Subject: Sealed joint actuator for four-legged robots

Hello,

We supply drive units to machine builders. One of them makes heavy four-legged robots and wants a single joint actuator module for hips and knees, with motor, gearing and drive electronics in one sealed body. A robot takes twelve, and we expect 1,200 modules a year. We can pay about EUR 1,600 each.

The joint must give 80 N m continuously at 120 rpm, and 400 N m for a second at low speed when a foot lands. It carries 25 kg on a 0.3 m thigh, and up to 2,500 N across the output face. It must turn without end stops, yield when the leg is pushed, and know its angle at switch-on without moving. It needn't hold the leg without power.

Please stay within 140 mm diameter, 100 mm length and 2.8 kg. Cable sockets may project 15 mm more at the back. An 8 mm cable bundle for the next joint passes through the centre. The robots walk in mud and shallow water, so we need IP67.

The links exist already. The fixed one has a 108 mm pilot, with eight M4 screws and four 5 mm dowels on a 98 mm circle. The moving one has eight M4 screws and four 4 mm dowels on 45 mm, and four 9 mm drive studs on 49 mm at 45, 135, 230 and 310 degrees. Both dowel sets lie on the main axes, with the screws 22.5 degrees to either side. The fixed link can take away 200 W with the housing at 80 °C.

The robot supplies 48 V, fused at 30 A, through an M12 L-coded cord, and CAN FD with an enable line through an M8 D-coded cord. Its stop button cuts supply and enable, and the joint must then stop driving. Workshops must be able to change the electronics without soldering.

Regards

---

## What the leg asks of the joint

- Holding 25 kg on the thigh takes 25 × 9.81 × 0.3 = 74 N m, just inside the continuous 80 N m.
- 80 N m at 120 rpm is 80 × 12.57 = 1,005 W at the flange. With about 150 W of loss, the supply gives 1,155 / 48 = 24 A.
- The landing peak of 400 N m sizes gears, pins and current path.
- 2,500 N at the output face acts 7 mm in front of the output bearing's middle, so it tilts the bearing with 17.5 N m.

## Fitting the torque into 140 by 100 mm

A leg that yields needs a low ratio, because the rotor's inertia is felt at the foot with the ratio squared. Two planetary stages give 6 × 3.71 = 22.3 : 1.

| Choice | Taken | Alternative | Why it loses |
|---|---|---|---|
| Reducer | two planetary stages | one stage, 7 : 1 | before gear losses the motor needs 57 N m at peak, not 18; its 98 mm active ring grows by the cube root of 3.2, to 144 mm |
| | | strain wave, 50 : 1 | rotor inertia at the foot rises (50 / 22.3)² = 5 times |
| Motor | axial flux, 29 mm over both discs | radial outrunner | the same gap shear needs about 30 mm of stack and 10 mm of end turns; the body grows from 90 to 101 mm, and the heat starts inside the rotor |
| Output bearing | crossed roller, 8 mm wide | two slim ball bearings, 10 mm each | 12 mm longer: 102 mm |
| Housings | machined | die cast | five dies at an assumed EUR 25,000 cost EUR 104 a joint in the first year, and all seats still need machining |

## A motor that pulls on itself

One stator of 18 teeth stands between two discs of 20 magnets. Its outer rim is bonded and potted into the housing, which is the short way out for the heat.

With 92% gear efficiency, the rotor must give 80 / 22.3 / 0.92 = 3.9 N m, and 19.5 N m at peak. The winding is estimated at 0.18 N m per ampere, so it needs 22 A rated; at peak it is estimated to draw 113 A. At 2,674 rpm its line voltage crests at 0.18 × 280 / 3 × √6 = 41 V without load. The winding's drop at 22 A must still be worked out, and fit into the remaining 7 V.

The discs' pulls cancel only in the middle. Off centre, the rotor is driven further away by an estimated 2,000 N/mm. So both rings of the front 6805 bearing are clamped, and the bulkhead behind it holds the rotor. The rear 6805 slides under a wave spring of about 200 N.

## Gears that share the load

| Stage | Module | Sun / planet / ring | Width |
|---|---|---|---|
| Input | 0.8 | 23 / 46 / 115 | 5.5 mm |
| Output | 1.5 | 21 / 18 / 57 | 11 mm |

Each stage has three planets, since three contacts centre a floating sun or carrier. Output sun and input carrier float together, with 0.15 mm of drawn play at each end.

At peak the output sun carries 400 / 3.71 = 108 N m, or 108 / (3 × 0.01575) = 2.3 kN a mesh. Each planet pin carries twice that, 4.6 kN, so it is held at both ends, in the flange and in a cage. The ring gear passes the remaining 292 N m to the housing through eight ears, about 720 N each.

## Holding the output and keeping water out

A nut M70 × 0.75 clamps the bearing's inner ring. A clamp ring, pulled by six M3 screws from the front, holds the outer one. The flange runs in a 75 × 81 × 3 seal with two opposed lips. O-rings close the three housing joints, both caps, the sockets, the planet pins and the clamp screws.

A 10 mm bore runs right through. Its tube turns with the output and carries the output's encoder disc back to the board. A disc on the motor alone would leave 22 or more possible leg angles at switch-on, so there are two discs, one on either side of the board.

## Electronics, heat and cables

Six transistors sit in a row on a round board. Vias and a pad squeezed to 0.75 mm lead their heat to the end shield. At a stalled peak one takes about 37 W at 2 K/W, which gives 80 + 74 = 154 °C; it may reach 175 °C, so the 2 K/W must be measured.

Three copper bars and two thermistor pins are cast into a fin of the stator's potting. The board plugs onto them. None of the module's own cables twists, but the bundle in the bore does. Loss of the enable line shorts the winding through the low-side transistors. There is no brake.

## Making 1,200 a year

| Pieces | Material | Process and what it asks |
|---|---|---|
| Four housing sections, output flange, centre cap | aluminium 7075-T6 | turned, milled, anodised; bearing seats reached in one chucking |
| Driver cap | aluminium 7075-T6 | milled from plate |
| Planet cage, rotor spacers | aluminium 7075-T6 | turned, drilled; cage also milled |
| Suns, planets | 16MnCr5 | hobbed, case-hardened, bores ground; the suns' splines are their own teeth turned down |
| Ring gears, input carrier, motor shaft, nuts, clamp ring | 42CrMo4 | turned from heat-treated stock; carrier also milled; internal teeth broached |
| Output pins | 100Cr6 | turned, hardened, ground |
| Centre tube | stainless 420 | turned and ground tube |
| Sun sleeve | phenolic laminate | turned |
| Rotor discs | mild steel S235 | turned, with milled magnet pockets |
| Tooth halves, 43,200 a year | insulated iron powder, listed as sintered steel | pressed, coated |
| Stator plates, 2,400 a year | PPS-GF40 | moulded, gates on two rim flats |
| Phase bars; thermal pads | copper; silicone | laser-cut; die-cut |
| Driver board | FR4 | placed and reflowed |

Bearings, magnets, seals, sockets and screws are bought. The winding and the slim output seal are made to order.

## Building it, and opening it again

1. Flange, bearing and nut go into the gear housing from behind. Clamp ring, output ring gear, planets and cage follow, then the seal and the centre cap with its tube from the front.
2. The input stage slides down the tube.
3. The motor is built separately. Jack screws lower the stator and the rear disc against the magnets.
4. The closed motor drops into mesh. Eight long M4 screws are tightened through ports in the end shield.
5. A snap ring goes onto the tube and the board plugs on. The output's encoder disc follows, and the cap closes it.

For service, the cap, the output's encoder disc and the board come off first. Once the tube's snap ring is off too, the motor comes off closed.

## Verdict on the brief

- **80 N m at 120 rpm:** to be tested; 0.18 × 22 × 22.3 × 0.92 = 81 N m leaves almost no margin. The 25 kg load depends on it.
- **400 N m for a second:** to be tested. Copper loss rises (113 / 22)² = 26 times, so little power is left for speed. Output flanks reach an estimated 1,620 MPa, above the roughly 1,500 MPa that case-hardened steel endures without limit. So their life must be worked out for the robot's number of landings, and the gears widened if it is too short.
- **2,500 N across the flange:** to be tested.
- **Yielding when pushed:** to be tested.
- **No end stops; angle at switch-on:** met by the module, though the twist of the bundle in the bore limits the turns one way; the buyer has yet to say how many it bears.
- **Size:** met, with 125 mm diameter, 90 mm length and sockets 13 mm beyond.
- **Mass 2.8 kg:** missed. Housing with stator 1.85, output with its planets 0.43, input carrier with its planets 0.22 and rotor 0.64 make an estimated 3.14 kg. The 0.34 kg too much is more than any one piece weighs, and thinner housings, gears or discs would cost strength or torque. So before release the buyer must accept 12 × 0.34 = 4.1 kg more a robot, with each leg's share of it inside the 25 kg on the thigh, or housings, gears and motor must be worked out again for less weight.
- **8 mm bundle:** met, with a 10 mm bore.
- **IP67:** to be tested; there is no vent, so the warm drum sucks at its seals as it cools in water. If they leak, it needs a membrane vent.
- **Links and cords:** met. The 108 mm collar, the hole circles of 98 and 45 mm and the four 9 mm drive sockets match the links; the M12 L-coded socket carries 2 × 16 = 32 A, and the other is M8 D-coded.
- **Heat, 200 W:** to be tested; about 150 W is expected. Without the link as heat sink, the current must come down.
- **30 A fuse:** missed. Rated draw is 24 A, but the controller's limit is still 32 A; a blown fuse would let the leg drop. Before release the limit must come down to 28 A. Its current measurement may err by 5% at most, so the draw then stays within 28 × 1.05 = 29.4 A. The lower limit leaves the peak 28 × 48 = 1,344 W for losses and speed together, so the 400 N m must be tested with it set.
- **Stop:** to be tested.
- **Board change without soldering:** met; the board pulls off the motor's bars and pins, and its inserts slide out of the sockets' shells.
- **EUR 1,600:** not costed, which must be done before release. Machined housings without dies, stock ball bearings and moulded stator plates serve it.

Some trade-offs remain. Flange and cage, and bulkhead and input ring, are reamed as pairs, so a spare is a pair too. Pilots that centre gears or bearings need IT6 turning. The input planets' bearings are held by their fits alone, which take up play, so they are ordered with C4 clearance. The model doesn't yet have the 28 A limit, or any reworking of housings, gears and motor for less weight.

design.py (build123d, millimetres) builds the pieces and their assembly, and ends with product, the parts list, where each made piece names the folder of its shop programs. Its other words: bodies: what moves as one, the first standing still; joins: how the copies of a body hold; joints: a tree, each at 0 in the pose drawn; couples: gears, screws, belts and cables; cables: drawn only; order: each copy with the way it comes from, and how far; show: about six seconds of the product at work; stands: false if it is held, hung or bolted down; mounted: what a wall, door or bench holds; part_of: the larger machine; in_place: wound, tied or threaded where it sits; yearly: how many are made in a year; spec: the ratings, loads, sizes and flows of such a product; drives: what moves each axis; tools: tool points with their payload; tolerances: datums, sizes and fits that matter, by piece. Part 1 of 3:

FILE: design.py
"""Robot joint actuator module: axial-flux motor, two planetary stages (22.3 : 1), two encoders and a 48 V driver in one sealed drum.

Every piece is built round its own Z axis, which points from the output flange to the back.
Angles run clockwise from the right, seen from the front. Z_... is a depth behind the front face.
"""
import functools
import math
from collections import namedtuple

from build123d import *


# A circle of holes. kind: drill, flat, ream or tap; depth: None goes through; head: counterbore (d, depth); sink: countersink's d.
Holes = namedtuple("Holes", "kind d pcd angles depth head sink", defaults=(None, None, None))
# A planetary stage with a fixed ring: module, teeth, face width.
Stage = namedtuple("Stage", "module sun planet ring width")
# A ring with a fine thread, inside or outside, that clamps a bearing; key: the holes for its pin key.
RingNut = namedtuple("RingNut", "outside bore length key")
# A piece of a ring: radii, pitch angle, gap to its neighbours, corner radius.
Sector = namedtuple("Sector", "r0 r1 angle gap corner")


def spaced(count, first=0):
    return tuple(first + 360 / count * k for k in range(count))


def paired(centres, *offsets):
    return tuple(c + side * o for c in centres for o in offsets for side in (-1, 1))


def polar(r, angle):
    return r * math.cos(math.radians(angle)), r * math.sin(math.radians(angle))


# ---- Shop standards
EDGE, LEAD, MOUTH = 0.3, 0.5, 0.2  # broken edge, lead-in, chamfer of a hole
FINE_SLIP, PILOT_SLIP, SLIP = 0.02, 0.03, 0.04  # off the diameter of a ground shaft, of a pilot that centres gears or bearings, and of any other
SEAT_SLIP = 0.01  # of a bearing's ring that is clamped
BEARING_TIGHT, PIN_TIGHT, TUBE_TIGHT, SEAL_TIGHT, BOND = 0.01, 0.02, 0.05, 0.15, 0.05  # interferences; glue line
PITCH = {2: 0.4, 2.5: 0.45, 3: 0.5, 4: 0.7}
FINE_PITCH, RELIEF_W, RELIEF_IN, RELIEF_OUT = 0.75, 1.3, 1.1, 0.2  # the ring nuts' threads; their reliefs, under and over the diameter
CAP_HEAD = {2: (3.8, 2, 1.5), 2.5: (4.5, 2.5, 2), 3: (5.5, 3, 2.5), 4: (5.5, 4, 2.5)}  # d, height, key; the M4 has the small head
SUNK_D, SUNK_H, SUNK_KEY = 5.6, 1.55, 1.5  # head of an ISO 10642 M2.5
DRILL_POINT = 140
CORD, GLAND_W, GLAND_H = 1, 1.4, 0.8  # O-ring cord, squeezed by a fifth

# ---- Drum
OUTER_D, DRUM_D, COLLAR_D = 125, 113.5, 108
COLLAR_L, GEAR_L, BULK_L, STATOR_L, SHIELD_L = 24, 36, 12.5, 17.5, 8
CHANNEL_L = 10  # how far the channels run into the stator housing
RIM_RUN_OUT = 3.5  # the broken edge of their ends stops this angle short of each lug
Z_BULK = GEAR_L
Z_STATOR = Z_BULK + BULK_L
Z_SHIELD = Z_STATOR + STATOR_L
Z_CAP = Z_SHIELD + SHIELD_L
LUGS, LUG_TIP, LUG_ROOT = spaced(4), 20, 24.5  # half angles of a lug at its tip and root
LUG_FILLET = 3
LUG_PCD = 118
TIE_ANGLES, SHIELD_ANGLES = paired(LUGS, 18), paired(LUGS, 26)
TIE_SCREW_L, SHIELD_SCREW_L = 35, 10  # both end flush with the face that they come out of
TIE_THREADS = Holes("tap", 4, LUG_PCD, TIE_ANGLES)
TIE_HOLES = Holes("drill", 4.3, LUG_PCD, TIE_ANGLES)
TIE_SEATS = TIE_HOLES._replace(head=(5.7, Z_SHIELD - COLLAR_L - TIE_SCREW_L))
SHIELD_THREADS = Holes("tap", 4, LUG_PCD, SHIELD_ANGLES)
SHIELD_SEATS = Holes("drill", 4.3, LUG_PCD, SHIELD_ANGLES, head=(5.7, SHIELD_L + STATOR_L - CHANNEL_L - SHIELD_SCREW_L))
# The motor comes off the reducer closed: the tie screws are reached through the end shield, and two short screws keep its bulkhead on
TIE_PORTS = Holes("drill", TIE_SEATS.head[0], LUG_PCD, TIE_ANGLES)
MOTOR_SEATS = Holes("drill", 4.3, LUG_PCD, spaced(2), head=(5.7, 8.5))
MOTOR_THREADS = Holes("tap", 4, LUG_PCD, MOTOR_SEATS.angles, 7.5)
STATOR_JACKS = Holes("tap", 4, LUG_PCD, spaced(4, 8))  # jack screws on the bulkhead lower and lift the stator, along rods in the tie holes
LUG_THREADS = Holes("tap", 3, LUG_PCD, paired(LUGS, 13))
BULK_DOWEL, STATOR_DOWEL, SHIELD_DOWEL = (Holes("ream", 3, LUG_PCD, (a,), 4.5) for a in (270, 90, 270))  # one in front of each section
JOINT_DOWEL_L = 8
SPIGOT_D, SPIGOT_BORE, SPIGOT_L, RECESS_L = 108, 106, 2.5, 2.7
GLAND_D, PILOT_D = SPIGOT_D + 2 * GLAND_W, SPIGOT_D - PILOT_SLIP  # spigots and their seats are fine-turned to IT6 and masked, as the bearings' seats are

# ---- Front face: the host link bolts on here, piloted by the collar
MOUNT_PCD = 98
MOUNT_THREADS = Holes("tap", 4, MOUNT_PCD, spaced(8, 22.5), 8)
MOUNT_DOWELS = Holes("ream", 5, MOUNT_PCD, spaced(4), 8)
SHORT_POCKET, SHORT_POCKETS = Sector(45, 51.5, 11.5, 0, 1.6), paired((135, 315), 12, 33)
LONG_POCKET, LONG_POCKETS = SHORT_POCKET._replace(angle=35), (45, 225)
POCKET_DEPTH = 8
CLAMP_PCD, CLAMP_SCREW_L = 93, 12
CLAMP_SEATS = Holes("drill", 3.2, CLAMP_PCD, spaced(6, 15), head=(6, 3.5), sink=6 + 2 * MOUTH)
CLAMP_THREADS = Holes("tap", 3, CLAMP_PCD, CLAMP_SEATS.angles)
HEAD_CORD, HEAD_GLAND_D, HEAD_GLAND_H = 0.6, 4.5, 0.45  # the O-ring under each of their heads; the land round it bears the preload

# ---- Output bearing, seal and flange
SEAL_D, SEAL_W = 81, 3
CROSS_BORE, CROSS_D, CROSS_W, Z_CROSS = 70, 86, 8, 5  # crossed-roller bearing RAU7008
Z_CLAMP, Z_GEARS = Z_CROSS + CROSS_W, 15.5
BEARING_NUT = RingNut(77, CROSS_BORE, 2.3, Holes("drill", 1.5, 73.5, spaced(4, 45), 1.6))  # clamps the inner ring all round
# The clamp ring is a lever all round: its toe presses the outer ring, its heel stands on the housing, and the screws pull between them
CLAMP_D, CLAMP_BORE, CLAMP_RECESS_D, HEEL_D, HEEL_H, Z_HEEL = 99.8, 82, 86.5, 97, 0.2, 12
CLAMP_L = Z_GEARS - Z_HEEL
FLANGE_D, Z_FLANGE = 75, 2
FLANGE_L = Z_GEARS - Z_FLANGE
DISH_D, DISH_H = 60, 1.5
RIM_GROOVE_D, RIM_GROOVE_H = 70.5, 0.5
Z_DISH = Z_FLANGE + DISH_H
OUTPUT_PCD = 45
OUTPUT_THREADS = Holes("tap", 4, OUTPUT_PCD, spaced(8, 22.5), 6)
OUTPUT_DOWELS = Holes("ream", 4, OUTPUT_PCD, spaced(4), 6)
DRIVE_SOCKETS = Holes("flat", 9, 49, paired((90,), 45) + paired((270,), 40), 7.5)
CENTRE_D, CENTRE_T, CENTRE_L, CENTRE_SCREW_L = 36, 2.5, 10, 6
CENTRE_SEATS = Holes("drill", 2.7, 28.5, spaced(4, 45), sink=SUNK_D)
CENTRE_THREADS = Holes("tap", 2.5, CENTRE_SEATS.pcd, CENTRE_SEATS.angles, 4.5)
HUB_D, HUB_CORD, HUB_GLAND_D, HUB_GLAND_H = 15, 1.5, 17.4, 2
BORE_D, TUBE_D, TUBE_STOP = 10, 12, 1
TUBE_SLIP_D, TUBE_PRESS_D = TUBE_D - FINE_SLIP, TUBE_D + TUBE_TIGHT

# ---- Reducer
OUT = Stage(1.5, 21, 18, 57, 11)
IN = Stage(0.8, 23, 46, 115, 5.5)
PRESSURE_ANGLE, BACKLASH, END_PLAY = 20, 0.03, 0.1
RING_ADDENDUM = 0.8  # in modules; short, to clear the planets' root fillets
ratio = lambda s: 1 + s.ring / s.sun
pin_circle = lambda s: s.module * (s.sun + s.planet)
tip_d = lambda s, teeth: s.module * (teeth + 2)
ring_bore = lambda s: s.module * (s.ring - 2 * RING_ADDENDUM)
stub_d = lambda s: s.module * (s.sun + 0.75)  # a sun's teeth, turned down to a spline
spline_bore = lambda s: s.module * (s.sun - 1)
NEEDLE_BORE, NEEDLE_D, NEEDLE_L, RACE_PLAY, WASHER_D, WASHER_T = 10, 14, 10, 0.01, 16, 0.5  # K 10 x 14 x 10: the pin is h5, the planet's bore G6
RACE_D, PLANET_BORE, SPAN = NEEDLE_BORE - RACE_PLAY, NEEDLE_D + RACE_PLAY, OUT.width + 2 * WASHER_T
Z_OUT = Z_GEARS + WASHER_T
OUT_PINS, LEGS = spaced(3, 90), spaced(3, 30)
PIN_HOLES = Holes("ream", 7, pin_circle(OUT), OUT_PINS, sink=8.2)  # the pins' ends lie flush with the dish's floor
PIN_END_D, PIN_FILLET = PIN_HOLES.d + PIN_TIGHT, 0.5
PIN_NOSE_D, PIN_NOSE_L, PIN_GLAND_D, PIN_GLAND_W = 6.8, 1, 5.5, 1.3  # an O-ring behind the nose keeps the water out of the seat
PIN_FRONT = Z_GEARS - Z_DISH
PIN_HOLE_L = PIN_FRONT + 0.1
CAGE_D, CAGE_T, CAGE_BORE = 74, 3, 40
CAGE_L, LEG = SPAN + CAGE_T, Sector(26, CAGE_D / 2, 50, 0, 0)
CAGE_WINDOW = Sector(LEG.r0 - 1, LEG.r1 + 1, 360 / len(LEGS) - LEG.angle, 0, 0)
# Each pin's tail is thinner than its race: the cone between them lies in a countersink of the cage, which shuts the pin in
CAGE_PIN_HOLES, TAIL_TIGHT = Holes("ream", 9.5, pin_circle(OUT), OUT_PINS), 0.03
CAGE_PIN_SEATS, PIN_TAIL_D = CAGE_PIN_HOLES._replace(sink=10.2), CAGE_PIN_HOLES.d + TAIL_TIGHT
PIN_RACE_END, PIN_CONE_L = PIN_FRONT + SPAN, (RACE_D - PIN_TAIL_D) / 2
CAGE_PCD, CAGE_SCREW_L, CAGE_DOWEL_D, CAGE_DOWEL_L = 63, 16, 4, 10
CAGE_SEATS = Holes("drill", 3.4, CAGE_PCD, paired(LEGS, 11), head=(6, 5))
CAGE_THREADS = Holes("tap", 3, CAGE_PCD, CAGE_SEATS.angles, 7)
# Flange and cage are a pair: screwed together, their pin and dowel holes are drilled and reamed from the back, through the cage
CAGE_DOWELS = Holes("ream", CAGE_DOWEL_D - PIN_TIGHT, CAGE_PCD, LEGS, 5.5)
LEG_DOWELS = CAGE_DOWELS._replace(depth=None)
# The output ring has no holes: a pilot centres it, and ears pass its torque to the housing
OUT_RING_D, OUT_PILOT_L, PILOT_RELIEF_D, PILOT_RELIEF_W, Z_RING_MOUTH = 100, 3, 99.4, 0.8, 29.5
EARS, EAR_D, EAR_TIP, EAR_ROOT, EAR_FILLET = spaced(8, 22.5), 104, 6, 8, 2.6  # half angles of an ear at its tip and root
Z_EARS, Z_RING_CLIP = Z_OUT + OUT_PILOT_L, Z_OUT + OUT.width
# Output sun and input carrier float as one, so that the planets share the load; a sleeve keeps them together and between two thrust faces
OUT_SUN_FULL, OUT_SUN_SPLINE, OUT_SUN_BORE = OUT.width + 0.3, 5, 19
SLEEVE_BORE, SLEEVE_FLANGE_D, SLEEVE_FLANGE_T, FLOAT = 12.4, 34.6, 1.1, 0.15
Z_CARRIER, CARRIER_L = Z_OUT + OUT_SUN_FULL, OUT_SUN_SPLINE + SLEEVE_FLANGE_T
Z_SLEEVE, Z_IN_SUN = Z_GEARS + FLOAT, Z_CARRIER + CARRIER_L + FLOAT
SLEEVE_L = Z_CARRIER + CARRIER_L - Z_SLEEVE
CARRIER_T, CARRIER_HUB_D, CARRIER_RECESS_D, CARRIER_EYE_R = 2.5, 39, 35, 10
STUB_SHOULDER_D, STUB_SHOULDER_L, STUB_BORES = 19, 0.9, Holes("drill", 13, pin_circle(IN), spaced(3))  # the input planets' hollow axles
PLANET_LIP_D = 23.5
IN_RING_D, IN_RING_L, Z_IN_RING = SPIGOT_BORE, 6, 33.4
IN_RING_PCD, IN_RING_SCREW_L, IN_RING_DOWEL_D, IN_RING_DOWEL_L = 100, 8, 3, 6
IN_RING_SEATS = Holes("drill", 2.7, IN_RING_PCD, spaced(6), sink=SUNK_D)
IN_RING_THREADS = Holes("tap", 2.5, IN_RING_PCD, IN_RING_SEATS.angles)
# Bulkhead and input ring are a pair too: with the ring screwed into its pilot, the dowel holes are drilled and reamed through the web
WEB_DOWELS = Holes("ream", IN_RING_DOWEL_D - PIN_TIGHT, IN_RING_PCD, spaced(2, 90))
IN_RING_DOWELS = WEB_DOWELS._replace(depth=3.5)
IN_SUN_SPLINE, IN_SUN_BORE = 6, 12.5

# ---- Bearings (bore, outside, width, inner ring's outside) and snap rings (groove's d and width, thickness, free edge's d)
B6805, B6803, B6801 = (25, 37, 7, 28.8), (17, 26, 5, 19.9), (12, 21, 5, 14.9)
JOURNAL_D, STUB_D = B6805[0] + BEARING_TIGHT, B6803[0] + BEARING_TIGHT
# Their fits alone hold the input planets' bearings: the seat is ground to N6, and the axle is milled to a gauged band
PLANET_TIGHT, STUB_BAND = 0.025, (-0.01, 0.01)
PLANET_SEAT_D, TUBE_SEAT_D = B6803[1] - PLANET_TIGHT, B6801[1] - BEARING_TIGHT
FRONT_SEAT_D, REAR_SEAT_D = B6805[1] + SEAT_SLIP, B6805[1] + FINE_SLIP  # the rear motor bearing slides under the wave spring
PLANET_LIP_T, STUB_TOP = IN.width - B6803[2], CARRIER_L + STUB_SHOULDER_L + B6803[2]
# Both rings of the front motor bearing are clamped, because the rotor is unstable between its magnets
SHAFT_NUT = RingNut(29.5, 24, 2.6, Holes("drill", 1.2, 26.8, spaced(4, 45), 1.8))
THREADED_RING = RingNut(38, 32.5, 2.6, Holes("drill", 1.2, 34.9, spaced(4, 45), 1.8))
RING_CLIP, TUBE_CLIP = (102.5, 1.1, 1, 95.5), (11.4, 1.1, 1, 13.6)  # a light spiral ring; WR 12
WAVE_BORE, WAVE_H = 31, 1.5

# ---- Motor
TEETH, POLES, AIR_GAP, ROTOR_GAP = 18, 20, 0.7, 0.8
ACTIVE_R0, ACTIVE_R1 = 31, 49
SHOE, SHOE_T = Sector(ACTIVE_R0, ACTIVE_R1, 360 / TEETH, 2, 1.5), 1.5
CORE = Sector(32.5, 47.5, 360 / TEETH, 5.6, 1)
TOOTH_ANGLES, WINDOW_PLAY = spaced(TEETH), 0.1
COIL_W, COIL_GAP, PHASE_RING_W, PHASE_RING_L = 2.6, 0.3, 1.2, 8  # the gap to core and shoes takes the teeth's coat and the coils' scatter
POTTING_L = STATOR_L - 2 * SHOE_T
COIL_L, Z_COILS = POTTING_L - 2 * COIL_GAP, Z_STATOR + SHOE_T + COIL_GAP
STATOR_BORE, STATOR_D = 58, 104
PLATE_D, PLATE_LIP_D, PLATE_LIP_L, PLATE_FILLET = 105.3, 101.6, 1.5, 0.4
GATE_FLATS = 104.2  # across two flats on the plate's rim, which keep the gates' vestiges clear of the spigots
MAGNET, MAGNET_T, MAGNET_SINK = Sector(ACTIVE_R0, ACTIVE_R1, 360 / POLES, 2, 1.6), 2.5, 0.5
DISC_D, DISC_BORE, DISC_T, DISC_RECESS = 100, 43, 3, 1
Z_DISC = Z_STATOR - AIR_GAP - MAGNET_T + MAGNET_SINK - DISC_T
Z_MID = Z_STATOR + STATOR_L / 2
SPACER_D, WEB_T, WEB_PILOT_L = 57, 3.5, 1.5
Z_SPACER = Z_DISC + DISC_T - DISC_RECESS
SPACER_L = Z_MID - WEB_T / 2 - Z_SPACER
ROTOR_PCD, ROTOR_SCREW_L, ROTOR_PIN_L = 50, 16, 28
ROTOR_SEATS = Holes("drill", 2.7, ROTOR_PCD, spaced(6, 15), sink=SUNK_D)
ROTOR_THREADS = Holes("tap", 2.5, ROTOR_PCD, spaced(12, 15))  # the two discs' screws take turns
ROTOR_PIN = Holes("drill", 2.5, ROTOR_PCD, (0,))  # sets north poles opposite south poles
DISC_JACKS = Holes("tap", 3, ROTOR_PCD, spaced(3, 60))  # jack screws lower and lift a disc against the magnets' 1.3 kN
SPACER_HOLES = Holes("drill", 2.7, ROTOR_PCD, ROTOR_THREADS.angles + ROTOR_PIN.angles)
Z_SHAFT, Z_FRONT_BEARING, Z_REAR_BEARING = 39.7, 42.5, 65.2
PRELOAD_SHIFT = 0.05  # the wave spring takes up the front bearing's play: its outer ring sits so much further back, which centres the rotor
Z_FRONT_SEAT = Z_FRONT_BEARING + PRELOAD_SHIFT
SHAFT_SHOULDER_D, SHAFT_BORE = 28, 20
BEARING_HUB_D, BULK_HUB_L, BULK_HOLE_D, BULK_WELL_D, BULK_WEB_T = 42, BULK_L + SPIGOT_L, 34, 95, 2.5
BULK_GAP = 0.5  # to the front disc; the web takes the rest of the room, as it alone holds the rotor between its magnets
BULK_FLOOR = Z_DISC - BULK_GAP - Z_BULK
SHIELD_ROOM_D, SHIELD_HOLE_D, SHIELD_HUB_Z = DISC_D + 1.4, 32, 0.5
SHIELD_FLOOR = 2 * Z_MID - Z_DISC + ROTOR_GAP - Z_SHIELD

# ---- Motor plug: three phase bars and the thermistor's two pins, cast into a fin of the potting that passes the end shield; unevenly spaced, so keyed
LEAD_R, PHASE_ANGLES, SENSOR_ANGLES = 51.7, (171, 177.5, 184), (188.8, 191.2)
BAR_W, BAR_T, BAR_L, BAR_TIP, SENSOR_PIN_D, SENSOR_PIN_L = 4, 1.2, 27, 0.8, 0.8, 18
FIN = Sector(50.6, 52.8, 25.6, 0, 1)
LEAD_SLOT_W, LEAD_SLOT_ARC = 3, 24
LEAD_SLOT_R = (SPIGOT_BORE - LEAD_SLOT_W) / 2
BEAD_D, BEAD_L, BEAD_R, BEAD_ANGLE, Z_BEAD, SENSOR_LEAD_D = 1.5, 4, 48.5, 190, 56.5, 0.4  # the thermistor lies in the notch between two coils, on both
SOCKET_X, SOCKET_W, SOCKET_L, SOCKET_CORNER, SOCKET_H = -51.3, 6.4, 23, 1.6, 4.5

# ---- Encoders, driver board and cap
Z_REAR_END = Z_REAR_BEARING + B6805[2]
CAP_ROOM_D, CAP_WALL, CAP_FLANGE_D, CAP_FLANGE_T, CAP_H, CAP_TOP_T, CAP_CHAMFER = 96, 2.3, 112, 2, 10, 1.5, 1
NOSE_X, NOSE_W, NOSE_CORNER, NOSE_FILLET, NOSE_FLANGE, BAY_L = -56.5, 26, 4, 6, 3.5, 11  # the bay over the motor's socket
HUMP_ROOM_D, HUMP_X, HUMP_H = 90, -18, 16  # over the capacitors and the output's encoder
HUMP_CEILING = HUMP_H - CAP_TOP_T
CAP_GROOVE, CAP_GROOVE_W = 0.9, 1.5  # from the inner wall
CAP_PCD, CAP_SCREW_L = 106, 6
CAP_HOLES = Holes("drill", 2.7, CAP_PCD, spaced(6, 30))
CAP_THREADS = Holes("tap", 2.5, CAP_PCD, CAP_HOLES.angles, 5)
CAP_PILOT_H, BOSS_D, BOSS_H = 0.7, 6, 2.2
BOARD_T, BOARD_GAP, BOARD_BORE, BOARD_SCREW_L = 1.6, 1, 14, 5
Z_BOARD = Z_CAP + BOSS_H
Z_FIN, Z_PLUG = Z_BOARD - 0.5, Z_BOARD + BOARD_T + SOCKET_H - 0.5
# Two nonius discs of 32 pole pairs face the board's two sides; their fields die away within 2 mm, so neither reaches the other's sensor
ENCODER_D, ENCODER_T, SENSOR_R, SENSOR_H, SENSOR_GAP = 30, 1.5, 11.25, 1, 0.4
MOTOR_ENCODER_BORE, MOTOR_ENCODER_HUB_L, OUTPUT_HUB_D, OUTPUT_HUB_L = 15, 2, 18, 3.5
Z_MOTOR_ENCODER = Z_BOARD - SENSOR_H - SENSOR_GAP - ENCODER_T
Z_OUTPUT_ENCODER = Z_BOARD + BOARD_T + SENSOR_H + SENSOR_GAP
SET_SCREW_D, SET_SCREW_L, SET_SCREW_KEY, SET_SCREW_Z = 2, 3, 0.9, ENCODER_T + OUTPUT_HUB_L / 2
FLAT_X, FLAT_L = 5.7, 5  # the tube's flat gives the output's disc its angle, and a snap ring its height
Z_TUBE, Z_TUBE_BEARING = Z_DISH + TUBE_STOP, 66
TUBE_L, TUBE_GROOVE_Z, FLAT_Z = Z_CAP + HUMP_H - Z_TUBE, Z_OUTPUT_ENCODER - TUBE_CLIP[2] - Z_TUBE, Z_OUTPUT_ENCODER + SET_SCREW_Z - Z_TUBE
BOARD_HOLES = Holes("drill", 2.2, 87, paired((0,), 45, 118))
BOARD_THREADS = Holes("tap", 2, BOARD_HOLES.pcd, BOARD_HOLES.angles)
FET_X, FET_PITCH, FET_BODY, FET_LEADS = -26, 10.8, (10.4, 9.9, 2.3), (11.7, 9.2, 0.5)  # TOLL package
FET_YS = tuple(FET_PITCH * (k - 2.5) for k in range(6))
# Vias take the transistors' heat through the board to a pad on a land of the end shield; a second pad, under the cap, presses the board down on it
PAD_W, PAD_L, PAD_CORNER, PAD_T, PAD_ROOM = 14, 64, 1.5, 1, 0.75
LAND_X0, LAND_X1, LAND_H = FET_X - PAD_W / 2, -17, BOSS_H - PAD_ROOM
CEILING = BOSS_H + BOARD_T + FET_BODY[2] + PAD_ROOM
REAR_SEAL_D, REAR_SEAL_W, REAR_HOLE_D, SEAL_BOSS_D, SEAL_BOSS_Z = 18, 3, 14, 22, 12
# Sealed sockets to IEC 61076-2, in two parts: the insert is soldered to the board and slides in the shell, which is nutted to the cap.
# Place, thread, collar's d and flats, pin circle, pins' d, nut (across flats, height), thread outside the cap, angle of the coding key
Socket = namedtuple("Socket", "at thread collar flats pcd pin nut out key")
POWER_SOCKET = Socket((23, 17), 12, 20, 17, 6, 1.5, (17, 2.8), 13, 180)
BUS_SOCKET = Socket((23, -17), 8, 16, 13, 3.6, 0.8, (11, 2), 10, 0)  # M8 x 1, D-coded
SOCKET_PINS, PIN_PLAY, SHELL_PLAY, SHELL_WALL, COLLAR_H = spaced(4, 45), 0.2, 0.4, 1.2, 4
RIB_W, RIB_L, RIB_CORNER = 2, 6, 0.5  # two ribs hold each collar's flats while its nut is tightened
SOCKET_CORD, SOCKET_GLAND_W, SOCKET_GLAND_H = 1.5, 2, 1.2  # the O-ring in each collar
SHELL_RISE = HUMP_CEILING - COLLAR_H - BOSS_H - BOARD_T
INSERT_SEAL_Z = SHELL_RISE + COLLAR_H / 2
shell_l = lambda s: COLLAR_H + CAP_TOP_T + s.out
shell_bore = lambda s: s.thread - 2 * SHELL_WALL
insert_gland = lambda s: shell_bore(s) - 2 * GLAND_H


# ======== Turned sections: (diameter, z) or (diameter, z, chamfer), along the outside and back along the bore
def sleeve(outside, bore, length, edge=EDGE):
    return [(outside, 0, edge), (outside, length, edge), (bore, length, edge), (bore, 0, edge)]


def recess(z, way):
    """From a joint face inward: the O-ring's gland, then the seat of the neighbour's spigot."""
    return [(GLAND_D, z), (GLAND_D, z + way * GLAND_H), (SPIGOT_D, z + way * GLAND_H, 0.2)]


GEAR_HOUSING = [(COLLAR_D, 0, LEAD), (COLLAR_D, COLLAR_L), (OUTER_D, COLLAR_L, EDGE), (OUTER_D, GEAR_L, EDGE),
                *recess(GEAR_L, -1), (SPIGOT_D, Z_RING_MOUTH), (OUT_RING_D, Z_RING_MOUTH, EDGE), (OUT_RING_D, Z_HEEL),
                (CROSS_D + SEAT_SLIP, Z_HEEL, EDGE), (CROSS_D + SEAT_SLIP, Z_CROSS), (SEAL_D, Z_CROSS), (SEAL_D, 0, LEAD)]
RING_SEAT_Z, BEARING_Z, WELL_Z = Z_IN_RING + IN_RING_L - Z_BULK, Z_FRONT_SEAT - Z_BULK, BULK_FLOOR - BULK_WEB_T
RING_WEB_T = BULK_FLOOR - RING_SEAT_Z
BULKHEAD = [(PILOT_D, -SPIGOT_L, EDGE), (PILOT_D, 0), (OUTER_D, 0, EDGE), (OUTER_D, BULK_L, EDGE), (PILOT_D, BULK_L), (PILOT_D, BULK_HUB_L, EDGE),
            (BULK_HOLE_D, BULK_HUB_L, EDGE), (BULK_HOLE_D, BEARING_Z + B6805[2]), (FRONT_SEAT_D, BEARING_Z + B6805[2]), (FRONT_SEAT_D, BEARING_Z + 1),
            (THREADED_RING.outside, BEARING_Z + 1 - RELIEF_W), (THREADED_RING.outside, WELL_Z, 0.1),
            (BULK_WELL_D, WELL_Z), (BULK_WELL_D, RING_SEAT_Z), (IN_RING_D, RING_SEAT_Z), (IN_RING_D, -SPIGOT_L, EDGE)]
STATOR_HOUSING = [(OUTER_D, 0, EDGE), (OUTER_D, STATOR_L, EDGE), *recess(STATOR_L, -1), (SPIGOT_D, STATOR_L - RECESS_L),
                  (STATOR_D, STATOR_L - RECESS_L, EDGE), (STATOR_D, RECESS_L, EDGE), (SPIGOT_D, RECESS_L), *recess(0, 1)[::-1]]
WAVE_SEAT = Z_REAR_END + WAVE_H - Z_SHIELD
END_SHIELD = [(PILOT_D, -SPIGOT_L, EDGE), (PILOT_D, 0), (OUTER_D, 0, EDGE), (OUTER_D, SHIELD_L, EDGE),
              (CAP_ROOM_D - 0.1, SHIELD_L), (CAP_ROOM_D - 0.1, SHIELD_L + BOSS_H), (SHIELD_HOLE_D, SHIELD_L + BOSS_H),
              (SHIELD_HOLE_D, WAVE_SEAT), (REAR_SEAT_D, WAVE_SEAT), (REAR_SEAT_D, SHIELD_HUB_Z, LEAD),
              (SHIELD_ROOM_D, SHIELD_HUB_Z), (SHIELD_ROOM_D, 0), (SPIGOT_BORE, 0), (SPIGOT_BORE, -SPIGOT_L, EDGE)]
CENTRE_FLOOR = DISH_H + CENTRE_T
OUTPUT_FLANGE = [(FLANGE_D, 0, LEAD), (FLANGE_D, Z_CROSS - Z_FLANGE), (CROSS_BORE - SEAT_SLIP, Z_CROSS - Z_FLANGE), (CROSS_BORE - SEAT_SLIP, FLANGE_L, LEAD),
                 (HUB_D, FLANGE_L, EDGE), (HUB_D, CENTRE_FLOOR + HUB_GLAND_H, EDGE), (HUB_GLAND_D, CENTRE_FLOOR + HUB_GLAND_H), (HUB_GLAND_D, CENTRE_FLOOR, EDGE),
                 (CENTRE_D, CENTRE_FLOOR), (CENTRE_D, DISH_H, EDGE), (DISH_D - 2 * DISH_H, DISH_H), (DISH_D - 2 * DISH_H, 0)]
TOE_Z = Z_CLAMP - Z_HEEL
CLAMP_RING = [(CLAMP_D, 0, LEAD), (CLAMP_D, CLAMP_L, EDGE), (CLAMP_BORE, CLAMP_L, EDGE), (CLAMP_BORE, TOE_Z, EDGE),
              (CLAMP_RECESS_D, TOE_Z), (CLAMP_RECESS_D, HEEL_H), (HEEL_D, HEEL_H), (HEEL_D, 0)]
nut_section = lambda n: [(n.outside, 0), (n.outside, n.length, 0.4), (n.bore, n.length, 0.1), (n.bore, 0, 0.1)]
PLANET_CAGE = [(CAGE_D, 0, EDGE), (CAGE_D, CAGE_L, EDGE), (CAGE_BORE, CAGE_L, EDGE), (CAGE_BORE, SPAN), (2 * LEG.r0, SPAN), (2 * LEG.r0, 0, EDGE)]
CENTRE_CAP = [(CENTRE_D - 0.1, 0, EDGE), (CENTRE_D - 0.1, CENTRE_T, EDGE), (HUB_D - SLIP, CENTRE_T), (HUB_D - SLIP, CENTRE_L, EDGE),
              (TUBE_D, CENTRE_L, EDGE), (TUBE_D, TUBE_STOP), (BORE_D, TUBE_STOP), (BORE_D, 0, LEAD)]
CENTRE_TUBE = [(TUBE_PRESS_D, 0, EDGE), (TUBE_PRESS_D, CENTRE_L - TUBE_STOP), (TUBE_SLIP_D, CENTRE_L - TUBE_STOP), (TUBE_SLIP_D, TUBE_L, EDGE),
               (BORE_D, TUBE_L, EDGE), (BORE_D, 0, EDGE)]
OUTPUT_PIN = [(PIN_NOSE_D, 0, EDGE), (PIN_NOSE_D, PIN_NOSE_L + PIN_GLAND_W), (PIN_END_D, PIN_NOSE_L + PIN_GLAND_W + LEAD), (PIN_END_D, PIN_FRONT),
              (RACE_D, PIN_FRONT), (RACE_D, PIN_RACE_END), (PIN_TAIL_D, PIN_RACE_END + PIN_CONE_L),
              (PIN_TAIL_D, PIN_FRONT + CAGE_L, EDGE), (0, PIN_FRONT + CAGE_L), (0, 0)]
IN_SUN_FULL = Z_SHAFT - Z_IN_SUN


def sun_outside(s, full, spline):
    return [(tip_d(s, s.sun), 0, EDGE), (tip_d(s, s.sun), full), (stub_d(s), full), (stub_d(s), full + spline, EDGE)]


OUTPUT_SUN = [*sun_outside(OUT, OUT_SUN_FULL, OUT_SUN_SPLINE), (OUT_SUN_BORE, OUT_SUN_FULL + OUT_SUN_SPLINE, LEAD), (OUT_SUN_BORE, 0, EDGE)]
INPUT_SUN = [*sun_outside(IN, IN_SUN_FULL, IN_SUN_SPLINE), (IN_SUN_BORE, IN_SUN_FULL + IN_SUN_SPLINE, EDGE), (IN_SUN_BORE, 0, EDGE)]
OUTPUT_PLANET = sleeve(tip_d(OUT, OUT.planet), PLANET_BORE, OUT.width - END_PLAY)
INPUT_PLANET = [(tip_d(IN, IN.planet), 0, EDGE), (tip_d(IN, IN.planet), IN.width, EDGE), (PLANET_SEAT_D, IN.width, EDGE),
                (PLANET_SEAT_D, PLANET_LIP_T), (PLANET_LIP_D, PLANET_LIP_T), (PLANET_LIP_D, 0, 0.1)]
OUT_PILOT_D = OUT_RING_D - PILOT_SLIP
OUTPUT_RING = [(OUT_PILOT_D, 0, LEAD), (OUT_PILOT_D, OUT_PILOT_L), (EAR_D + 1, OUT_PILOT_L), (EAR_D + 1, OUT.width, EDGE), (ring_bore(OUT), OUT.width, EDGE), (ring_bore(OUT), 0, EDGE)]
INPUT_RING = sleeve(IN_RING_D - PILOT_SLIP, ring_bore(IN), IN_RING_L)
SLEEVE_D, SLEEVE_NECK = OUT_SUN_BORE + TUBE_TIGHT, SLEEVE_L - SLEEVE_FLANGE_T
SUN_SLEEVE = [(SLEEVE_D, 0, EDGE), (SLEEVE_D, SLEEVE_NECK), (SLEEVE_FLANGE_D, SLEEVE_NECK), (SLEEVE_FLANGE_D, SLEEVE_L, 0.1), (SLEEVE_BORE, SLEEVE_L, EDGE), (SLEEVE_BORE, 0, LEAD)]
CARRIER_D, CARRIER_HUB_L = pin_circle(IN) + 2 * CARRIER_EYE_R + 1, CARRIER_L - CARRIER_T
INPUT_CARRIER = [(CARRIER_HUB_D, 0, EDGE), (CARRIER_HUB_D, CARRIER_HUB_L), (CARRIER_D, CARRIER_HUB_L), (CARRIER_D, STUB_TOP),
                 (CARRIER_RECESS_D, STUB_TOP), (CARRIER_RECESS_D, OUT_SUN_SPLINE), (spline_bore(OUT), OUT_SUN_SPLINE), (spline_bore(OUT), 0, EDGE)]
SHAFT_L, SHAFT_MID, NUT_SEAT = Z_MOTOR_ENCODER - Z_SHAFT, Z_MID - Z_SHAFT, Z_FRONT_BEARING - Z_SHAFT  # the motor's encoder disc sits on the shaft's end
JOURNAL_0, JOURNAL_1, TUBE_SEAT = NUT_SEAT + B6805[2], Z_REAR_BEARING - Z_SHAFT, Z_TUBE_BEARING - Z_SHAFT
WEB_0, WEB_1 = SHAFT_MID - WEB_T / 2, SHAFT_MID + WEB_T / 2
MOTOR_SHAFT = [(SHAFT_NUT.bore, 0, LEAD), (SHAFT_NUT.bore, NUT_SEAT + 1), (JOURNAL_D, NUT_SEAT + 1, MOUTH), (JOURNAL_D, JOURNAL_0),
               (SHAFT_SHOULDER_D, JOURNAL_0), (SHAFT_SHOULDER_D, WEB_0 - WEB_PILOT_L),
               (DISC_BORE - SLIP, WEB_0 - WEB_PILOT_L, EDGE), (DISC_BORE - SLIP, WEB_0), (SPACER_D, WEB_0, EDGE), (SPACER_D, WEB_1, EDGE),
               (DISC_BORE - SLIP, WEB_1), (DISC_BORE - SLIP, WEB_1 + WEB_PILOT_L, EDGE), (SHAFT_SHOULDER_D, WEB_1 + WEB_PILOT_L), (SHAFT_SHOULDER_D, JOURNAL_1),
               (JOURNAL_D, JOURNAL_1), (JOURNAL_D, SHAFT_L, EDGE), (TUBE_SEAT_D, SHAFT_L, EDGE), (TUBE_SEAT_D, TUBE_SEAT),
               (SHAFT_BORE, TUBE_SEAT), (SHAFT_BORE, IN_SUN_SPLINE), (spline_bore(IN), IN_SUN_SPLINE), (spline_bore(IN), 0, EDGE)]
# Thread reliefs (diameter, z): each lies under its bearing's edge, so that the nut reaches the ring
FLANGE_RELIEF = CROSS_BORE - RELIEF_IN, Z_CLAMP - Z_FLANGE + 0.1 - RELIEF_W
SHAFT_RELIEF, BULK_RELIEF = (SHAFT_NUT.bore - RELIEF_IN, NUT_SEAT + 1 - RELIEF_W), (THREADED_RING.outside + RELIEF_OUT, BEARING_Z + 1 - RELIEF_W)
ROTOR_SPACER = sleeve(SPACER_D - SLIP, DISC_BORE, SPACER_L)
ROTOR_DISC = [(DISC_D, 0, EDGE), (DISC_D, DISC_T, EDGE), (SPACER_D, DISC_T, EDGE), (SPACER_D, DISC_T - DISC_RECESS), (DISC_BORE, DISC_T - DISC_RECESS), (DISC_BORE, 0, EDGE)]
STATOR_PLATE = [(PLATE_D, 0), (PLATE_D, RECESS_L), (STATOR_D - 2 * BOND, RECESS_L), (STATOR_D - 2 * BOND, RECESS_L + PLATE_LIP_L),
                (PLATE_LIP_D, RECESS_L + PLATE_LIP_L), (PLATE_LIP_D, SHOE_T), (STATOR_BORE, SHOE_T), (STATOR_BORE, 0)]


# ======== Sketches and cutters
def corners(section):
    """The section's (radius, z) points, with its chamfers."""
    points, out = [Vector(p[0] / 2, p[1]) for p in section], []
    for k, (p, given) in enumerate(zip(points, section)):
        beside = (points[k - 1], points[(k + 1) % len(points)])
        out += [p + (q - p).normalized() * given[2] for q in beside] if len(given) > 2 else [p]
    return [(p.X, p.Y) for p in out]


def half_section(section, rounded=(), radius=0):
    with BuildSketch(Plane.XZ) as sketch:
        with BuildLine():
            Polyline(corners(section), close=True)
        make_face()
        for d, z in rounded:
            fillet(sketch.vertices().sort_by_distance((d / 2, z))[0], radius)
    return sketch.sketch


def at_depth(sketch, z):
    return sketch.moved(Location((0, 0, z)))


def ring(outside, bore):
    with BuildSketch() as sketch:
        Circle(outside / 2)
        Circle(bore / 2, mode=Mode.SUBTRACT)
    return sketch.sketch


def grown(s, by):
    return Sector(s.r0 - by, s.r1 + by, s.angle, s.gap - 2 * by, s.corner + by)


def sectors(s, angles=(0,)):
    half = lambda r: s.angle / 2 - math.degrees(math.asin(s.gap / 2 / r))
    with BuildSketch() as one:
        with BuildLine():
            inner, outer = (ThreePointArc(polar(r, -half(r)), (r, 0), polar(r, half(r))) for r in (s.r0, s.r1))
            Line(inner @ 0, outer @ 0)
            Line(inner @ 1, outer @ 1)
        make_face()
        if s.corner:
            fillet(one.vertices(), s.corner)
    return Sketch([one.face().rotate(Axis.Z, a) for a in angles])


def core_depth(h):
    """How deep a blind hole's drill goes at full diameter."""
    return h.depth + {"tap": 2 * PITCH.get(h.d, 0), "ream": 0.6}.get(h.kind, 0)


def holes(h, z, way, through=None):
    """The cutters of a circle of holes that enters a face at z, toward the back (way 1) or the front (-1)."""
    if h.head:
        section = [(h.sink, 0), (h.head[0], (h.sink - h.head[0]) / 2)] if h.sink else [(h.head[0], 0)]
        section += [h.head, (h.d, h.head[1])]
    else:
        mouth = h.sink or h.d + 2 * MOUTH
        section = [(mouth, 0), (h.d, (mouth - h.d) / 2)]
    if h.depth is None or h.kind == "flat":
        section += [(h.d, h.depth or through), (0, h.depth or through)]
    else:
        core = h.d - {"tap": PITCH.get(h.d), "ream": 0.1}.get(h.kind, 0)
        point = core / 2 / math.tan(math.radians(DRILL_POINT / 2))
        section += [(h.d, h.depth), (core, h.depth)] * (core < h.d) + [(core, core_depth(h)), (0, core_depth(h) + point)]
    with BuildPart() as cutter:
        revolve(half_section([(0, -1), (section[0][0], -1), *section]), Axis.Z)
    return [cutter.part.moved(Location((*polar(h.pcd / 2, a), z), (0 if way > 0 else 180, 0, 0))) for a in h.angles]


def lobed(tip, root, angles, tip_half, root_half):
    """A circle with evenly spaced lobes that have straight flanks."""
    pitch = 360 / len(angles)
    with BuildSketch() as sketch:
        with BuildLine():
            for a in angles:
                Line(polar(root, a - root_half), polar(tip, a - tip_half))
                ThreePointArc(polar(tip, a - tip_half), polar(tip, a), polar(tip, a + tip_half))
                Line(polar(tip, a + tip_half), polar(root, a + root_half))
                ThreePointArc(polar(root, a + root_half), polar(root, a + pitch / 2), polar(root, a + pitch - root_half))
        make_face()
    return sketch.sketch


@functools.cache
def drum_outline():
    """The drum with its four lugs."""
    with BuildSketch() as sketch:
        add(lobed(OUTER_D / 2, DRUM_D / 2, LUGS, LUG_TIP, LUG_ROOT))
        fillet([v for v in sketch.vertices() if abs(Vector(v).length - DRUM_D / 2) < 0.01], LUG_FILLET)
    return sketch.sketch


@functools.cache
def ear_outline(out=0):
    """The output ring's rim with its ears, grown by out."""
    with BuildSketch() as sketch:
        add(lobed(EAR_D / 2, OUT_RING_D / 2 - BOND, EARS, EAR_TIP, EAR_ROOT))
        fillet(sketch.vertices(), EAR_FILLET)
        if out:
            offset(amount=out)
    return sketch.sketch


@functools.cache
def channels(length, both_ends):
    """What is milled from between the lugs, leaving the seam's edges broken."""
    with BuildPart() as lugs:
        extrude(drum_outline(), length)
        rims = lugs.edges().group_by(Axis.Z)
        chamfer(rims[0] + rims[-1] if both_ends else rims[0], EDGE)
    with BuildPart() as waste:
        extrude(ring(OUTER_D + 2, GLAND_D + 1), length)
        add(lugs.part, mode=Mode.SUBTRACT)
    return waste.part


def channel_rim():
    """The outer edge of one channel's end."""
    return Edge.make_circle(OUTER_D / 2, start_angle=LUG_TIP + RIM_RUN_OUT, end_angle=360 / len(LUGS) - LUG_TIP - RIM_RUN_OUT)


def channel_bevels():
    """The cutters that break those edges."""
    section = half_section([(OUTER_D - 4 * EDGE, CHANNEL_L - EDGE), (OUTER_D + 2 * EDGE, CHANNEL_L - EDGE), (OUTER_D + 2 * EDGE, CHANNEL_L + 2 * EDGE)])
    with BuildPart() as cutter:
        revolve(section, Axis.Z, 360 / len(LUGS) - 2 * (LUG_TIP + RIM_RUN_OUT))
    return [cutter.part.rotate(Axis.Z, a + LUG_TIP + RIM_RUN_OUT) for a in LUGS]


def flank(s, teeth, thickness, root_r, tip_r, count=3):
    """(radius, angle from the tooth's middle) up one involute flank."""
    pitch_r, alpha = s.module * teeth / 2, math.radians(PRESSURE_ANGLE)
    base_r, involute = pitch_r * math.cos(alpha), lambda a: math.tan(a) - a
    low = max(root_r, base_r)
    radii = [low + (tip_r - low) * (k / (count - 1)) ** 1.3 for k in range(count)]
    points = [(r, math.degrees(thickness / pitch_r / 2 + involute(alpha) - involute(math.acos(base_r / r)))) for r in radii]
    return [(root_r, points[0][1])] * (root_r < base_r) + points


def toothed(teeth, side, crest=None):
    """A wheel's outline from one flank; its first tooth lies on +X. crest: the radius that a round tip reaches."""
    up, down = ([polar(r, way * half) for r, half in side] for way in (-1, 1))
    with BuildLine() as tooth:
        for points in (up, down):
            ThreePointArc(*points[-3:])
            if len(points) > 3:
                Line(*points[:2])
        ThreePointArc(up[-1], (crest, 0), down[-1]) if crest else Line(up[-1], down[-1])
        Line(down[0], polar(side[0][0], 360 / teeth - side[0][1]))
    return Face(Wire([edge.rotate(Axis.Z, a) for a in spaced(teeth) for edge in tooth.edges()]))


def wheel_flank(s, teeth):
    return flank(s, teeth, s.module * math.pi / 2 - BACKLASH, s.module * (teeth / 2 - 1.25), tip_d(s, teeth) / 2 + 0.05)


def ring_gaps(s):
    """The gaps between a ring's teeth, with fully rounded roots."""
    side = flank(s, s.ring, s.module * math.pi / 2 + BACKLASH, ring_bore(s) / 2 - 0.05, s.module * (s.ring / 2 + 1))
    return toothed(s.ring, side, s.module * (s.ring / 2 + 1.25))


def spline_gaps(s, play):
    """The gaps of the hub that a sun's stub teeth go into."""
    return toothed(s.sun, flank(s, s.sun, s.module * math.pi / 2 - BACKLASH + play, spline_bore(s) / 2 - 0.05, stub_d(s) / 2 + 0.1))


CARRIER_SPLINE, SHAFT_SPLINE = (OUT, -PIN_TIGHT), (IN, BOND)  # pressed; bonded


@functools.cache
def cap_outline(out=0):
    """The room under the driver cap, with its bay for the motor's socket, grown by out."""
    with BuildSketch() as sketch:
        Circle(CAP_ROOM_D / 2 + out)
        with Locations((NOSE_X / 2, 0)):
            RectangleRounded(-NOSE_X + 2 * out, NOSE_W + 2 * out, NOSE_CORNER + out)
        fillet([v for v in sketch.vertices() if v.X < 0 and abs(Vector(v).length - CAP_ROOM_D / 2 - out) < 0.01], NOSE_FILLET - out)
    return sketch.sketch


def cap_flange_outline():
    with BuildSketch() as sketch:
        Circle(CAP_FLANGE_D / 2)
        with Locations((NOSE_X / 2, 0)):
            RectangleRounded(-NOSE_X + 2 * NOSE_FLANGE, NOSE_W + 2 * NOSE_FLANGE, NOSE_CORNER + NOSE_FLANGE)
        fillet([v for v in sketch.vertices() if v.X < 0 and abs(Vector(v).length - CAP_FLANGE_D / 2) < 0.01], NOSE_FILLET)
    return sketch.sketch


def rounded_at(x, width, length, corner):
    with BuildSketch() as sketch:
        with Locations((x, 0)):
            RectangleRounded(width, length, corner)
    return sketch.sketch


def lead_arc():
    return Wire([Edge.make_circle(LEAD_SLOT_R, start_angle=180 - LEAD_SLOT_ARC / 2, end_angle=180 + LEAD_SLOT_ARC / 2)])


def lead_slot():
    with BuildSketch() as sketch:
        SlotArc(lead_arc(), LEAD_SLOT_W)
    return sketch.sketch

def boss_field():
    """The end shield's back, but for the board's bosses."""
    with BuildSketch() as sketch:
        Circle(OUTER_D / 2)
        add([boss().rotate(Axis.Z, a) for a in BOARD_THREADS.angles], mode=Mode.SUBTRACT)
    return sketch.sketch


def beside_land():
    """The same, on either side of the land for the thermal pad."""
    with BuildSketch() as sketch:
        add(boss_field())
        with Locations((LAND_X0, 0)):
            Rectangle(LAND_X1 - LAND_X0, OUTER_D, align=(Align.MIN, Align.CENTER), mode=Mode.SUBTRACT)
    return sketch.sketch


@functools.cache
def hump_outline(out=0):
    """The room under the cap's hump, grown by out."""
    with BuildSketch() as sketch:
        Circle(HUMP_ROOM_D / 2 + out)
        split(bisect_by=Plane.YZ.offset(HUMP_X - out))
        fillet(sketch.vertices().group_by(Axis.X)[0], NOSE_CORNER + out)
    return sketch.sketch


def hump_ceiling():
    """The hump's room, but for the seal's boss and the sockets' ribs."""
    with BuildSketch() as sketch:
        add(hump_outline())
        Circle(SEAL_BOSS_D / 2, mode=Mode.SUBTRACT)
        for s in (POWER_SOCKET, BUS_SOCKET):
            with Locations(s.at), GridLocations(0, s.flats + SHELL_PLAY + RIB_W, 1, 2):
                RectangleRounded(RIB_L, RIB_W, RIB_CORNER, mode=Mode.SUBTRACT)
    return sketch.sketch


def collar(s):
    with BuildSketch() as sketch:
        Circle(s.collar / 2)
        Rectangle(s.collar + 1, s.flats, mode=Mode.INTERSECT)
    return sketch.sketch


def bar_sections():
    with BuildSketch() as sketch:
        with Locations([Location(polar(LEAD_R, a), a) for a in PHASE_ANGLES]):
            Rectangle(BAR_T, BAR_W)
    return sketch.sketch


def bar_outline():
    """A strip with a pointed end."""
    with BuildSketch() as sketch:
        Rectangle(BAR_L, BAR_W, align=(Align.MIN, Align.CENTER))
        chamfer(sketch.vertices().group_by(Axis.X)[-1], BAR_TIP)
    return sketch.sketch


socket_bay = lambda: rounded_at(NOSE_X + BAY_L / 2, BAY_L, NOSE_W, NOSE_CORNER)
boss = lambda: dots([((BOARD_THREADS.pcd / 2, 0), BOSS_D)])
stubs = lambda d: dots([(polar(STUB_BORES.pcd / 2, a), d) for a in STUB_BORES.angles])
LEAD_WINDOW = Sector(DISC_D / 2 + 0.2, SPIGOT_BORE / 2 + 1, LEAD_SLOT_ARC + 4, 0, 0)
BAR_SLOT = BAR_W + 0.9, BAR_T + 0.4  # in the board
SENSOR_PINS = [(polar(LEAD_R, a), SENSOR_PIN_D) for a in SENSOR_ANGLES]
socket_pins = lambda s: [((s.at[0] + x, s.at[1] + y), s.pin) for x, y in (polar(s.pcd / 2, s.key + a) for a in SOCKET_PINS)]


def dots(pins, play=0):
    with BuildSketch() as sketch:
        for at, d in pins:
            with Locations(at):
                Circle((d + play) / 2)
    return sketch.sketch


def carrier_outline():
    """A triangle with round corners about the three axles."""
    with BuildSketch() as sketch:
        RegularPolygon(pin_circle(IN) / 2 + 2 * CARRIER_EYE_R, len(STUB_BORES.angles))
        fillet(sketch.vertices(), CARRIER_EYE_R)
    return sketch.sketch


def groove(d, z, width, lip_d):
    """The cutter of a groove to the diameter d, from z rearward."""
    with BuildPart() as cutter:
        extrude(at_depth(ring(lip_d + 1, d) if d < lip_d else ring(d, lip_d - 1), z), width)
    return cutter.part


# ======== Housing
def make_gear_housing():
    with BuildPart() as part:
        revolve(half_section(GEAR_HOUSING), Axis.Z)
        add(at_depth(channels(GEAR_L - COLLAR_L, True), COLLAR_L), mode=Mode.SUBTRACT)
        extrude(sectors(SHORT_POCKET, SHORT_POCKETS), POCKET_DEPTH, dir=(0, 0, 1), mode=Mode.SUBTRACT)
        extrude(sectors(LONG_POCKET, LONG_POCKETS), POCKET_DEPTH, dir=(0, 0, 1), mode=Mode.SUBTRACT)
        chamfer([e for e in part.edges().group_by(Axis.Z)[0] if not e.is_closed], EDGE)  # the pockets' mouths
        add(holes(MOUNT_THREADS, 0, 1) + holes(MOUNT_DOWELS, 0, 1) + holes(CLAMP_SEATS, 0, 1, Z_HEEL), mode=Mode.SUBTRACT)
        for pattern in (TIE_THREADS, LUG_THREADS):
            add(holes(pattern, COLLAR_L, 1, GEAR_L - COLLAR_L), mode=Mode.SUBTRACT)
        add(holes(BULK_DOWEL, GEAR_L, -1), mode=Mode.SUBTRACT)
        extrude(at_depth(ear_outline(BOND), Z_EARS), Z_RING_MOUTH - Z_EARS, dir=(0, 0, 1), mode=Mode.SUBTRACT)
        add(groove(RING_CLIP[0], Z_RING_CLIP, RING_CLIP[1], OUT_RING_D), mode=Mode.SUBTRACT)
    return part.part


def make_bulkhead():
    with BuildPart() as part:
        revolve(half_section(BULKHEAD), Axis.Z)
        add(channels(BULK_L, True), mode=Mode.SUBTRACT)
        extrude(at_depth(ring(SPIGOT_BORE, BEARING_HUB_D), BULK_FLOOR), BULK_HUB_L, mode=Mode.SUBTRACT)  # room of the front rotor
        add(groove(*BULK_RELIEF, RELIEF_W, FRONT_SEAT_D), mode=Mode.SUBTRACT)
        add(holes(TIE_HOLES, BULK_L, -1, BULK_L) + holes(MOTOR_SEATS, 0, 1, BULK_L) + holes(BULK_DOWEL, 0, 1) + holes(STATOR_DOWEL, BULK_L, -1), mode=Mode.SUBTRACT)
        add(holes(IN_RING_SEATS, BULK_FLOOR, -1, RING_WEB_T) + holes(WEB_DOWELS, BULK_FLOOR, -1, RING_WEB_T), mode=Mode.SUBTRACT)
        add(holes(WEB_DOWELS, RING_SEAT_Z, 1, RING_WEB_T), mode=Mode.SUBTRACT)
    return part.part


def make_stator_housing():
    with BuildPart() as part:
        revolve(half_section(STATOR_HOUSING), Axis.Z)
        add(channels(CHANNEL_L, False), mode=Mode.SUBTRACT)
        add(channel_bevels(), mode=Mode.SUBTRACT)
        extrude(lead_slot(), STATOR_L, mode=Mode.SUBTRACT)
        extrude(dots([((LEAD_SLOT_R, 0), LEAD_SLOT_W)]), STATOR_L, mode=Mode.SUBTRACT)  # keyway of the plates and the potting
        add(holes(TIE_SEATS, STATOR_L, -1, STATOR_L) + holes(SHIELD_THREADS, STATOR_L, -1, STATOR_L - CHANNEL_L), mode=Mode.SUBTRACT)
        add(holes(MOTOR_THREADS, 0, 1) + holes(STATOR_JACKS, STATOR_L, -1, STATOR_L) + holes(STATOR_DOWEL, 0, 1) + holes(SHIELD_DOWEL, STATOR_L, -1), mode=Mode.SUBTRACT)
    return part.part


def make_end_shield():
    with BuildPart() as part:
        revolve(half_section(END_SHIELD), Axis.Z)
        extrude(ring(SHIELD_ROOM_D, BEARING_HUB_D), SHIELD_FLOOR, mode=Mode.SUBTRACT)  # room of the rear rotor
        extrude(at_depth(boss_field(), SHIELD_L + LAND_H), BOSS_H, mode=Mode.SUBTRACT)
        extrude(at_depth(beside_land(), SHIELD_L + CAP_PILOT_H), BOSS_H, mode=Mode.SUBTRACT)
        extrude(lead_slot(), SHIELD_L, mode=Mode.SUBTRACT)
        add(holes(TIE_PORTS, SHIELD_L, -1, SHIELD_L), mode=Mode.SUBTRACT)
        add(holes(SHIELD_SEATS, SHIELD_L, -1, SHIELD_L) + holes(CAP_THREADS, SHIELD_L, -1) + holes(SHIELD_DOWEL, 0, 1), mode=Mode.SUBTRACT)
        add(holes(BOARD_THREADS, SHIELD_L + BOSS_H, -1, SHIELD_L + BOSS_H - SHIELD_FLOOR), mode=Mode.SUBTRACT)
    return part.part


def make_driver_cap():
    seat = HUMP_H - REAR_SEAL_W
    with BuildPart() as part:
        for outline, height in ((cap_outline(CAP_WALL), CAP_H), (hump_outline(CAP_WALL), HUMP_H)):
            extrude(outline, height)
            chamfer(part.edges().group_by(Axis.Z)[-1], CAP_CHAMFER)
        extrude(cap_flange_outline(), CAP_FLANGE_T)
        for room, depth in ((cap_outline(), CEILING), (socket_bay(), CAP_H - CAP_TOP_T), (hump_outline(), SEAL_BOSS_Z), (hump_ceiling(), HUMP_CEILING)):
            extrude(room, depth, mode=Mode.SUBTRACT)
        with BuildSketch():
            add(cap_outline(CAP_GROOVE + CAP_GROOVE_W))
            add(cap_outline(CAP_GROOVE), mode=Mode.SUBTRACT)
        extrude(amount=GLAND_H, mode=Mode.SUBTRACT)
        revolve(half_section([(0, 0), (REAR_HOLE_D, 0), (REAR_HOLE_D, seat), (REAR_SEAL_D, seat),
                              (REAR_SEAL_D, HUMP_H - EDGE), (REAR_SEAL_D + 2 * EDGE, HUMP_H), (0, HUMP_H)]), Axis.Z, mode=Mode.SUBTRACT)
        for s in (POWER_SOCKET, BUS_SOCKET):
            extrude(dots([(s.at, s.thread)], SHELL_PLAY), HUMP_H, mode=Mode.SUBTRACT)
        add(holes(CAP_HOLES, 0, 1, CAP_FLANGE_T), mode=Mode.SUBTRACT)
    return part.part


# ======== Output
def make_output_flange():
    with BuildPart() as part:
        revolve(half_section(OUTPUT_FLANGE), Axis.Z)
        with BuildSketch(Plane.XZ):  # the dish's cove and the rim's groove
            with Locations((DISH_D / 2 - DISH_H, 0)):
                Circle(DISH_H)
            with Locations((RIM_GROOVE_D / 2, 0)):
                RegularPolygon(RIM_GROOVE_H, 4)
        revolve(axis=Axis.Z, mode=Mode.SUBTRACT)
        chamfer(part.edges().group_by(Axis.Z)[0].sort_by(SortBy.RADIUS)[0], EDGE)  # the dish's brim
        add(groove(*FLANGE_RELIEF, RELIEF_W, CROSS_BORE), mode=Mode.SUBTRACT)
        add(holes(OUTPUT_THREADS, DISH_H, 1) + holes(OUTPUT_DOWELS, DISH_H, 1) + holes(DRIVE_SOCKETS, DISH_H, 1), mode=Mode.SUBTRACT)
        add(holes(CENTRE_THREADS, CENTRE_FLOOR, 1), mode=Mode.SUBTRACT)
        add(holes(PIN_HOLES, FLANGE_L, -1, PIN_HOLE_L) + holes(CAGE_THREADS, FLANGE_L, -1) + holes(CAGE_DOWELS, FLANGE_L, -1), mode=Mode.SUBTRACT)
    return part.part


def make_planet_cage():
    with BuildPart() as part:
        revolve(half_section(PLANET_CAGE), Axis.Z)
        extrude(sectors(CAGE_WINDOW, OUT_PINS), SPAN, dir=(0, 0, 1), mode=Mode.SUBTRACT)
        add(holes(CAGE_PIN_SEATS, SPAN, 1, CAGE_T) + holes(LEG_DOWELS, 0, 1, CAGE_L), mode=Mode.SUBTRACT)
        add(holes(CAGE_PIN_HOLES, CAGE_L, -1, CAGE_T) + holes(LEG_DOWELS, CAGE_L, -1, CAGE_L) + holes(CAGE_SEATS, CAGE_L, -1, CAGE_L), mode=Mode.SUBTRACT)
    return part.part


def make_centre_cap():
    with BuildPart() as part:
        revolve(half_section(CENTRE_CAP), Axis.Z)
        add(holes(CENTRE_SEATS, 0, 1, CENTRE_T), mode=Mode.SUBTRACT)
    return part.part


def turned(section):
    with BuildPart() as part:
        revolve(half_section(section), Axis.Z)
    return part.part


def make_clamp_ring():
    with BuildPart() as part:
        revolve(half_section(CLAMP_RING), Axis.Z)
        add(holes(CLAMP_THREADS, HEEL_H, 1, CLAMP_L), mode=Mode.SUBTRACT)
    return part.part


def ring_nut(n):
    with BuildPart() as part:
        revolve(half_section(nut_section(n)), Axis.Z)
        add(holes(n.key, 0, 1), mode=Mode.SUBTRACT)
    return part.part


def make_bearing_nut():
    return ring_nut(BEARING_NUT)


def make_centre_tube():
    with BuildPart() as part:
        revolve(half_section(CENTRE_TUBE), Axis.Z)
        add(groove(TUBE_CLIP[0], TUBE_GROOVE_Z, TUBE_CLIP[1], TUBE_D), mode=Mode.SUBTRACT)
        with Locations((FLAT_X, 0, FLAT_Z)):
            Box(TUBE_D, TUBE_D, FLAT_L, align=(Align.MIN, Align.CENTER, Align.CENTER), mode=Mode.SUBTRACT)
    return part.part
